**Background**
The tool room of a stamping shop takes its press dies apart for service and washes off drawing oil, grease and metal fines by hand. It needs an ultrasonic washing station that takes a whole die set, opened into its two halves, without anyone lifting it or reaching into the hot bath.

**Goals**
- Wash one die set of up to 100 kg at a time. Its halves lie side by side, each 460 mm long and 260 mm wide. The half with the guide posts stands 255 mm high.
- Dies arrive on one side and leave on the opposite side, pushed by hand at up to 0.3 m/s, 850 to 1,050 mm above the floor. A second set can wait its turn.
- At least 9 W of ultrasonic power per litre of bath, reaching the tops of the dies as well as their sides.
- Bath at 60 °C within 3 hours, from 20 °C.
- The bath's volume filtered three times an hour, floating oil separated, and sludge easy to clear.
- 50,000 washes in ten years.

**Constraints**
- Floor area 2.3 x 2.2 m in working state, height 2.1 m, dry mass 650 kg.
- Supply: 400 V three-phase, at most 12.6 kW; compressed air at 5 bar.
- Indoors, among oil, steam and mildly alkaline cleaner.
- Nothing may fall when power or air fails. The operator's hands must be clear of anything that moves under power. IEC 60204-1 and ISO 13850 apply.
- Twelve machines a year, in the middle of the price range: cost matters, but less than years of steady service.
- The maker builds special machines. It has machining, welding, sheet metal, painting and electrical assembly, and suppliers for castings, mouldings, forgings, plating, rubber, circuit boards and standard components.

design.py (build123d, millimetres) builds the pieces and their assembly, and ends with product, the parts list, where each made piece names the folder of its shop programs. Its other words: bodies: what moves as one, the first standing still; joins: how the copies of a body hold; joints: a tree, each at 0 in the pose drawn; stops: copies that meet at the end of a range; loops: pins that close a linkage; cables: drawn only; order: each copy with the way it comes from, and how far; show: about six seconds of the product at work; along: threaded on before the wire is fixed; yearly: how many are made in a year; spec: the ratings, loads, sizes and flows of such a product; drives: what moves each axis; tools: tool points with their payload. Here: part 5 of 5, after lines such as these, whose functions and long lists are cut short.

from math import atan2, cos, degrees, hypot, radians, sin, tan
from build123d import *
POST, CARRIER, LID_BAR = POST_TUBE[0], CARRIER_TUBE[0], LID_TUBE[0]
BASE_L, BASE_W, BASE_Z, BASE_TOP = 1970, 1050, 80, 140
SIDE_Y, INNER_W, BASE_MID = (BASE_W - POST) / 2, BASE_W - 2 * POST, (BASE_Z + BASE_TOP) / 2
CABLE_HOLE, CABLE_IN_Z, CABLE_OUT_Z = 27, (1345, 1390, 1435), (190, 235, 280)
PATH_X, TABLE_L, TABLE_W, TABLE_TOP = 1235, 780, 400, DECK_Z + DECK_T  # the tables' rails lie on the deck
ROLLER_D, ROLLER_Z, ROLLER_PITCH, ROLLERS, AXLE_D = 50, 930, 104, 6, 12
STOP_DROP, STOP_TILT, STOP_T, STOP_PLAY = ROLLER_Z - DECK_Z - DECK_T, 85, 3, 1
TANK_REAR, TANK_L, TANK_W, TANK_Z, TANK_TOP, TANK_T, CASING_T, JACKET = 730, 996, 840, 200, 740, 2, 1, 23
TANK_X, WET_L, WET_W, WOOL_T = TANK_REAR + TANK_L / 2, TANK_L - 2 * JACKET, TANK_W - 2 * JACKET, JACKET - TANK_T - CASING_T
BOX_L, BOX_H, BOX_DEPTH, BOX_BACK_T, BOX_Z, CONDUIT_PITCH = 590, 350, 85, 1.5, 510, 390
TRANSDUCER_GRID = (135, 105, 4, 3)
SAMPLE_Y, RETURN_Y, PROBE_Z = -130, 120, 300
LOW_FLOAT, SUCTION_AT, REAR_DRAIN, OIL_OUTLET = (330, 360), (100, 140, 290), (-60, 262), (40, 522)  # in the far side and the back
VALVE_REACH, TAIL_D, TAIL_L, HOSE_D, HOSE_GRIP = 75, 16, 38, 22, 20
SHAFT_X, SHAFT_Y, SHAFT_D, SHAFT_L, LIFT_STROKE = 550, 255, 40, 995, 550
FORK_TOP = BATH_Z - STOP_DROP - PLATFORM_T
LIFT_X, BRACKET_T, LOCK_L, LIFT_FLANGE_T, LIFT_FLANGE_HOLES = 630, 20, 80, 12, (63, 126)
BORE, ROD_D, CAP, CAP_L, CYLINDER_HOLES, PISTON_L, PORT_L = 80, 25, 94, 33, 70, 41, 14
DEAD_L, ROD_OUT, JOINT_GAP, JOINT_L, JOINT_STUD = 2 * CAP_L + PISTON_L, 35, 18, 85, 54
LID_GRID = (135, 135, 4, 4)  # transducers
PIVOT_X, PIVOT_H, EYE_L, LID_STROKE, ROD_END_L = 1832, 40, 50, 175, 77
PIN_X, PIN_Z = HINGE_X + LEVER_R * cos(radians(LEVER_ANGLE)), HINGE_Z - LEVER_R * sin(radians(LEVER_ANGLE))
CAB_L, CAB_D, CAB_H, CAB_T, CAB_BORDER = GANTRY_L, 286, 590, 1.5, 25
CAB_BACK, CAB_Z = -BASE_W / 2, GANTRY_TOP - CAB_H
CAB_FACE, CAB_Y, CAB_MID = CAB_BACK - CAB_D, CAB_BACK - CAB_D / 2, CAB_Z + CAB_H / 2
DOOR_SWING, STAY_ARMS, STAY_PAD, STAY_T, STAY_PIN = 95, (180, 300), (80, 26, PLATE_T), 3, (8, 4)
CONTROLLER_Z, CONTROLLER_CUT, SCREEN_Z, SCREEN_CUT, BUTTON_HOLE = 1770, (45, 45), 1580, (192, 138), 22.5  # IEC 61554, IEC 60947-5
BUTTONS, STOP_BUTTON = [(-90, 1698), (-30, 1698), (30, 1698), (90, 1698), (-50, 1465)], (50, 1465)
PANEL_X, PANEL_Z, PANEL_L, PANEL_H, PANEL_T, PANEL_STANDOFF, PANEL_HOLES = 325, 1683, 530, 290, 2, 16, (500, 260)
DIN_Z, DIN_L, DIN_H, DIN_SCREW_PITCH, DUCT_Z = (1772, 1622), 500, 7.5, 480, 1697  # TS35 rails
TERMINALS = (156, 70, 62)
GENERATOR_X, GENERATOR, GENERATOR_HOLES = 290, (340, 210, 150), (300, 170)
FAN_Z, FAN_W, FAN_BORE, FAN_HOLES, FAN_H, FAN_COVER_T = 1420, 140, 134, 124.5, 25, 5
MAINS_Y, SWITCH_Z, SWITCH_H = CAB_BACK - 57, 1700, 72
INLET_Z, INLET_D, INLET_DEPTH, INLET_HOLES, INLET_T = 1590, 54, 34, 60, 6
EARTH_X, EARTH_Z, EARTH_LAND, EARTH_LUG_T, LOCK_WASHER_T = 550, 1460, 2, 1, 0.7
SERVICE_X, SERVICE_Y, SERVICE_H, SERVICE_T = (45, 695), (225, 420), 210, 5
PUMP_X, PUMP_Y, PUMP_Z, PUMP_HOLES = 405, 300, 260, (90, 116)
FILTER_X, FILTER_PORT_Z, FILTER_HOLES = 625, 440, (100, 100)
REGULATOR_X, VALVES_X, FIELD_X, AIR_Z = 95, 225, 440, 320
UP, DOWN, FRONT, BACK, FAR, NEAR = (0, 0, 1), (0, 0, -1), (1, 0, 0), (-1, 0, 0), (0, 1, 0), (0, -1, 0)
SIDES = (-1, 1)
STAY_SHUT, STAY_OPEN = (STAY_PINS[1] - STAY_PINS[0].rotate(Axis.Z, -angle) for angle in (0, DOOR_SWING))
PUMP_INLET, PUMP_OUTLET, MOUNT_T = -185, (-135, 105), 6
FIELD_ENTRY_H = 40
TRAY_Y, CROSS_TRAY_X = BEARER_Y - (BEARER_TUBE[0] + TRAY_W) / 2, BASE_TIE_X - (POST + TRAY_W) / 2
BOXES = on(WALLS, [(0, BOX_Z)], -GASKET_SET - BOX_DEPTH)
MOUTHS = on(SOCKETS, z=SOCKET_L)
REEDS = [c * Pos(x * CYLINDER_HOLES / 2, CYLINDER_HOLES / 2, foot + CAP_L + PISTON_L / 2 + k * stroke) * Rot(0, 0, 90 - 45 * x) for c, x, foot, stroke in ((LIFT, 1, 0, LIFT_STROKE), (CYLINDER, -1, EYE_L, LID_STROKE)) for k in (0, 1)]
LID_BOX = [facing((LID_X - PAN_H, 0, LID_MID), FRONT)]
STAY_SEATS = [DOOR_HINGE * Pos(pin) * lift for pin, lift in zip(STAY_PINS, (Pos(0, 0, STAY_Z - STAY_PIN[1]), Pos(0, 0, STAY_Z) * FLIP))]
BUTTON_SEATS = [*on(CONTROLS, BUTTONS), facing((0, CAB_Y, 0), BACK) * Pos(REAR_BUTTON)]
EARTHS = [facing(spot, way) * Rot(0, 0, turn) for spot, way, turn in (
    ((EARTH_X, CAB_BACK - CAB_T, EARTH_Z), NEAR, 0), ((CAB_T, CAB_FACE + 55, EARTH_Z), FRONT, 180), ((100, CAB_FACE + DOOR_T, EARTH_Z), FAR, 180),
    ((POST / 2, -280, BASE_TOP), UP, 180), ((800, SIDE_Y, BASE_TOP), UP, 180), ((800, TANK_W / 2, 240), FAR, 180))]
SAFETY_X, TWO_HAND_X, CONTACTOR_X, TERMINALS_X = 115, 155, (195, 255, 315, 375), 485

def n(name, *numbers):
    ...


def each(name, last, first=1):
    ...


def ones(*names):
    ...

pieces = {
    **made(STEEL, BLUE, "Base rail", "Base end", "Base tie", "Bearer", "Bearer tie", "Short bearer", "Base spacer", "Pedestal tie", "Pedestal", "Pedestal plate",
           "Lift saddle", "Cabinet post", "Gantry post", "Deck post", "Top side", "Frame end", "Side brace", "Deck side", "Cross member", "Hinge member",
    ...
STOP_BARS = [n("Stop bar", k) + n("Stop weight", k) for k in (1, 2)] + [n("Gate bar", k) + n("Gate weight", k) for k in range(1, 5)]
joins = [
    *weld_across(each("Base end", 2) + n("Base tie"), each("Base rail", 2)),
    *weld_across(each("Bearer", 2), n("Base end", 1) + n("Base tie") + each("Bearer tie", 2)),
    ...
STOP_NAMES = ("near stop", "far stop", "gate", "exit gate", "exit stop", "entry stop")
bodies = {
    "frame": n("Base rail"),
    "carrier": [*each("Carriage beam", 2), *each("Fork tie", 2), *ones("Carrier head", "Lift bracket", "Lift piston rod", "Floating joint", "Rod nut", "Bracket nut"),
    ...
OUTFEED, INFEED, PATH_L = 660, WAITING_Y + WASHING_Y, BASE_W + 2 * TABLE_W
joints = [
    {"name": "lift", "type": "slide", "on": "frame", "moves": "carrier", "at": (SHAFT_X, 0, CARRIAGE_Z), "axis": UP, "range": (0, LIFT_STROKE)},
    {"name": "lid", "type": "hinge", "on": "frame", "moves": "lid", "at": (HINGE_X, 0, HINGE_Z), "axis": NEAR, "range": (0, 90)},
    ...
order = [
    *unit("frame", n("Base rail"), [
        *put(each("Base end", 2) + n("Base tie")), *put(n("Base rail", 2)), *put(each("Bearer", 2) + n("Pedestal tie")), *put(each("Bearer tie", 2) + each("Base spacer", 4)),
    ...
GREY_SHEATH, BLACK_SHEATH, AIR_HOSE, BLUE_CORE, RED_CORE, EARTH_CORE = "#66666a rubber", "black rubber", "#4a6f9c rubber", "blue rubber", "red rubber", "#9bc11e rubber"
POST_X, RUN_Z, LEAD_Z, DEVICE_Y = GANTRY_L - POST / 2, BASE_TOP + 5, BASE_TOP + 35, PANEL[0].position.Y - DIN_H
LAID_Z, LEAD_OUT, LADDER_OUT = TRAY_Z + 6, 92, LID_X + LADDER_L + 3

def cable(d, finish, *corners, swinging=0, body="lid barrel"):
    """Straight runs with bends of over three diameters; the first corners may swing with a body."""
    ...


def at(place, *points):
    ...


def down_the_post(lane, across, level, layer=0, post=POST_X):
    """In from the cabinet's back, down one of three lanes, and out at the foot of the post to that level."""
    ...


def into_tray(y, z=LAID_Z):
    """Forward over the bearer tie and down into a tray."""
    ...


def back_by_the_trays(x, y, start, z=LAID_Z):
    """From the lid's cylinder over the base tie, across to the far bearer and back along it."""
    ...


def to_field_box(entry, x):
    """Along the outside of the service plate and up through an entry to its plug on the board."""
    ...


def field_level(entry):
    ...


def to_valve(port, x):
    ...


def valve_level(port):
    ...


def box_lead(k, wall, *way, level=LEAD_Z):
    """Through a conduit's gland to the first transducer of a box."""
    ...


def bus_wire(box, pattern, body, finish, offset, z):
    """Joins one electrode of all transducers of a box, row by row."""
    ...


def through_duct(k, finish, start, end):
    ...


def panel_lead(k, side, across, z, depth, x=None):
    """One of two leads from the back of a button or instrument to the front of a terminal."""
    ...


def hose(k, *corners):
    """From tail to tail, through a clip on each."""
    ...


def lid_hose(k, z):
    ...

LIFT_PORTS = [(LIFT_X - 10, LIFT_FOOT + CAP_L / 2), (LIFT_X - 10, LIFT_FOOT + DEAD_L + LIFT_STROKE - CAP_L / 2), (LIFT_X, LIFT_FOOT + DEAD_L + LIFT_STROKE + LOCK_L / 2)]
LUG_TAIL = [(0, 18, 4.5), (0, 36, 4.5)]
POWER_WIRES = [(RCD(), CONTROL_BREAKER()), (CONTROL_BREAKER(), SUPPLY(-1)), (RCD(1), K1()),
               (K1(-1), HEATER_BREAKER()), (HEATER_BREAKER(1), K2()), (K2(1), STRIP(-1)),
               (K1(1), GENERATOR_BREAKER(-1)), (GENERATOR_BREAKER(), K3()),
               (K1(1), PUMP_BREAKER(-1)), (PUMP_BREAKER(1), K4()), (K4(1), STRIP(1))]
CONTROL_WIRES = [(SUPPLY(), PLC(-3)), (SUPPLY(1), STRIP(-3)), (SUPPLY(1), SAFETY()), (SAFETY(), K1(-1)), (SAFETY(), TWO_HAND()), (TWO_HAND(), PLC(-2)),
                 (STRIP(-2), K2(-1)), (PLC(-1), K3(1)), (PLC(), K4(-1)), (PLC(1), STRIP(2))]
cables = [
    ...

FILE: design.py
    box_lead(3, 2, (722, -200, RUN_Z), (722, TRAY_Y + 4, RUN_Z), *into_tray(TRAY_Y + 4), *((TANK_X - CONDUIT_PITCH / 2, TRAY_Y + 4, z) for z in (LAID_Z, LEAD_Z))),
    box_lead(4, 3),
    *(bus_wire(box, pattern, body, *wire) for boxes, pattern, body in ((BOXES, TRANSDUCER_GRID, "frame"), (LID_BOX, LID_GRID, "lid"))
      for box in boxes for wire in ((RED_CORE, 24, 32.75), (BLACK_SHEATH, -24, 37.75))),
    *(cable(3, BLACK_SHEATH, *at(REEDS[k], (14, 0, 0), (40, 0, 0)), (LIFT_X - 50, 85, 200), (LIFT_X - 20, 180 - 8 * k, field_level(5 + k)), (700 + 4 * k, 180 - 8 * k, field_level(5 + k)),
            *to_field_box(5 + k, 700 + 4 * k)) for k in (0, 1)),
    *(cable(3, BLACK_SHEATH, *at(REEDS[2 + k], (14, 0, 0), (26 + 6 * k, 0, 0)), (PIVOT_X - 58, 54 + 4 * k, RUN_Z + 2),
            *back_by_the_trays(CROSS_TRAY_X - 14 + 4 * k, TRAY_Y + 10 + 4 * k, 54 + 4 * k, LAID_Z + 7), (710, TRAY_Y + 10 + 4 * k, field_level(7 + k)), *to_field_box(7 + k, 710), swinging=2) for k in (0, 1)),
    cable(4, BLACK_SHEATH, *at(MOUTHS[2], (0, 0, 24), (0, 0, 50)), (650, -280, 240), (690, -150, field_level(4)), (690, 100, field_level(4)), (722, 300, field_level(4)), *to_field_box(4, 722)),
    cable(4, BLACK_SHEATH, *at(MOUTHS[3], (0, 0, 18), (0, 0, 36)), (600, SERVICE_Y[1] + FIELD_ENTRY_H, 540), *to_field_box(3, 600)),
    cable(4, BLACK_SHEATH, *at(MOUTHS[5], (0, 0, 18), (0, 0, 50)), (316, SERVICE_Y[1] + FIELD_ENTRY_H, 390), *to_field_box(2, 316)),
    cable(4, BLACK_SHEATH, *at(MOUTHS[4], (0, 0, 18), (0, 0, 36)), (64, -250, 540), (64, 150, 400), (30, 300, 360), (30, SERVICE_Y[1] + FIELD_ENTRY_H, 300), *to_field_box(1, 30)),
    cable(6, GREY_SHEATH, (VALVES_X + 50, SERVICE_Y[1] + FIELD_ENTRY_H, AIR_Z), (305, SERVICE_Y[1] + FIELD_ENTRY_H, AIR_Z), *to_field_box(0, 305)),
    cable(3, BLACK_SHEATH, (REGULATOR_X + 22, SERVICE_Y[1] + 38, AIR_Z + 16), (VALVES_X - 50, SERVICE_Y[1] + 38, AIR_Z + 16)),

    *(through_duct(k, BLACK_SHEATH if wire in POWER_WIRES else BLUE_CORE, *wire) for k, wire in enumerate(POWER_WIRES + CONTROL_WIRES)),
    cable(9, BLACK_SHEATH, (CONTACTOR_X[2], DEVICE_Y - 24, DIN_Z[1] - 39), (CONTACTOR_X[2], DEVICE_Y - 24, CAB_Z + CAB_T + GENERATOR[2])),
    *(cable(2, core, (x, CAB_Y, FAN_Z + FAN_W / 2), (x, CAB_Y, 1540 + x), (420 + x, DEVICE_Y - 20, 1540 + x), (420 + x, DEVICE_Y - 20, DIN_Z[1] - TERMINALS[1] / 2)) for core, x in ((RED_CORE, 12), (BLUE_CORE, 19))),
    *(panel_lead(k, s, *spot) for k, spot in enumerate([*((*b, 40) for b in BUTTONS[:4]), (*BUTTONS[4], 40, TWO_HAND_X), (0, SCREEN_Z, 32), (0, CONTROLLER_Z, 80), (*STOP_BUTTON, 40, SAFETY_X)]) for s in SIDES),
    *(cable(2, BLUE_CORE, *at(BUTTON_SEATS[-1], (5 * s, 0, -40), (5 * s, 0, -70)), *((TWO_HAND_X + 3.5 * s, DEVICE_Y - out, DIN_Z[1] - 12) for out in (140, 115))) for s in SIDES),
    cable(4, EARTH_CORE, (EARTH_X, DEVICE_Y - 12, DIN_Z[1] - TERMINALS[1] / 2), (EARTH_X, DEVICE_Y - 12, PANEL_Z - PANEL_H / 2), *at(EARTHS[0], *LUG_TAIL[::-1])),
    cable(4, EARTH_CORE, (INLET_DEPTH, MAINS_Y, INLET_Z - 18), (80, MAINS_Y, 1566), (450, DEVICE_Y - 30, 1566), (450, DEVICE_Y - 30, DIN_Z[1] - TERMINALS[1] / 2)),
    cable(4, EARTH_CORE, *at(EARTHS[2], LUG_TAIL[0], (0, 110, 4.5)), (100, CAB_FACE + 55, EARTH_Z - 110), *at(EARTHS[1], (0, 110, 4.5), LUG_TAIL[0]), swinging=1, body="door"),
    cable(4, EARTH_CORE, (POST / 2, MAINS_Y, INLET_Z - INLET_D / 2), (POST / 2, MAINS_Y, CABLE_IN_Z[1] + CAB_BACK - MAINS_Y + 1),
          *down_the_post(1, 0, BASE_TOP + LUG_TAIL[0][2], post=POST / 2), *at(EARTHS[3], LUG_TAIL[0])),
    cable(4, EARTH_CORE, *at(EARTHS[4], LUG_TAIL[0], (0, SIDE_Y - TANK_W / 2 - 4.5, 4.5)), *at(EARTHS[5], LUG_TAIL[0])),

    cable(10, AIR_HOSE, (REGULATOR_X + 22, SERVICE_Y[1] + 25, AIR_Z), (VALVES_X - 50, SERVICE_Y[1] + 25, AIR_Z)),
    *(lid_hose(k, EYE_L + z) for k, z in enumerate((CAP_L / 2, DEAD_L + LID_STROKE - CAP_L / 2))),
    cable(8, AIR_HOSE, (LIFT_PORTS[0][0], CAP / 2 + PORT_L + 4, LIFT_PORTS[0][1]), (LIFT_PORTS[0][0], 100, LIFT_PORTS[0][1]), (718, 200, valve_level(2)), *to_valve(2, 718)),
    *(cable(8, AIR_HOSE, (x, y, z), (x, 110, z), (lane, 150 + 10 * k, 480), (lane, 150 + 10 * k, valve_level(3 + k)), *to_valve(3 + k, lane))
      for k, ((x, z), y, lane) in enumerate(zip(LIFT_PORTS[1:], (CAP / 2 + PORT_L + 4, CAP / 2 - 2), (714, 706)))),
    hose(0, (SUCTION_AT[0] - VALVE_REACH, PUMP_Y, SUCTION_AT[2]), (PUMP_X + PUMP_INLET - 70, PUMP_Y, PUMP_Z)),
    hose(1, (PUMP_X + PUMP_OUTLET[0], PUMP_Y, FILTER_PORT_Z)), hose(2, (FILTER_X, RETURN_Y, FILTER_PORT_Z)),
]


def rolled(k, travel, before=0):
    """A die moves on, and the rollers of its table and of the platform turn under it."""
    table_turn, bath_turn = (round(degrees(2 * way / ROLLER_D)) for way in (travel, before + travel))
    return {f"shoe {k}": travel, f"punch {k}": travel, **{f"table roller {ROLLERS * k - j}": table_turn for j in range(ROLLERS)}, **{f"bath roller {j + 1}": bath_turn for j in range(ROLLERS)}}


product = {
    "name": "Ultrasonic die washing station with gantry lift and flip lid",
    "yearly": 12,
    "pieces": pieces,
    "bodies": bodies,
    "joins": joins,
    "joints": joints,
    "loops": [{"between": ["lid rod", "lid"], "at": (PIN_X, 0, PIN_Z), "axis": NEAR},
              {"between": ["door stay", "frame"], "type": "slot", "at": STAY_SEATS[1].position, "axis": UP, "along": STAY_SHUT.normalized()}],
    "stops": [*({"joint": "lift", "at": at, "between": ones("Lift piston rod", "Lift cylinder")} for at in (0, LIFT_STROKE)),
              *({"joint": name, "at": at, "between": pair} for name, (_, weight), cheek, rest, landing in zip(
                  STOP_NAMES, STOP_BARS, n("Stop cheek", 2, 3, 5, 7, 9, 11),
                  ones("Platform rail", "Platform rail", "Deck", "Deck") + n("Table stretcher", 3, 6),
                  ones("Platform rail", "Platform rail", "Deck", "Deck") + n("Table head", 1, 3))
                for at, pair in ((0, [weight, rest]), (STOP_TILT, [cheek, landing]))),
              {"joint": "door", "at": DOOR_SWING, "between": ["Door stay-1", "Stay screw-2"]}],
    # An 80 bore pushes 2510 N and pulls 2270 N at 5 bar, of which its seals take a tenth; the lid's shortest lever arm is 76 mm.
    "drives": [{"joint": "lift", "by": ones("Lift cylinder", "Lift piston rod"), "rated": 2250, "peak": 2500, "speed": 100, "brake": True},
               {"joint": "lid", "by": ones("Lid cylinder", "Lid piston rod"), "rated": 155, "peak": 170, "speed": 25}],
    "tools": [{"on": "Fork tie-1", "at": (PATH_X, 0, FORK_TOP), "payload_kg": 100}],  # the die lies on the rollers above this point
    "cables": cables,
    "order": order,
    "show": [{"move": {"lid": 90}, "seconds": 1.2}, {"move": {"lid": 0}, "seconds": 1.2}, {"move": {"lift": LIFT_STROKE}, "seconds": 1.4},
             {"move": {"near stop": STOP_TILT, "exit gate": STOP_TILT}, "seconds": 0.2}, {"move": rolled(1, OUTFEED), "seconds": 1},
             {"move": {"near stop": 0, "exit gate": 0, "far stop": STOP_TILT, "gate": STOP_TILT}, "seconds": 0.2}, {"move": rolled(2, INFEED, OUTFEED), "seconds": 1}],
    "spec": {"grams": 491000, "volts": 400, "watts": 12600, "hot": {heater: 100 for heater in each("Heater", 2)}},
}
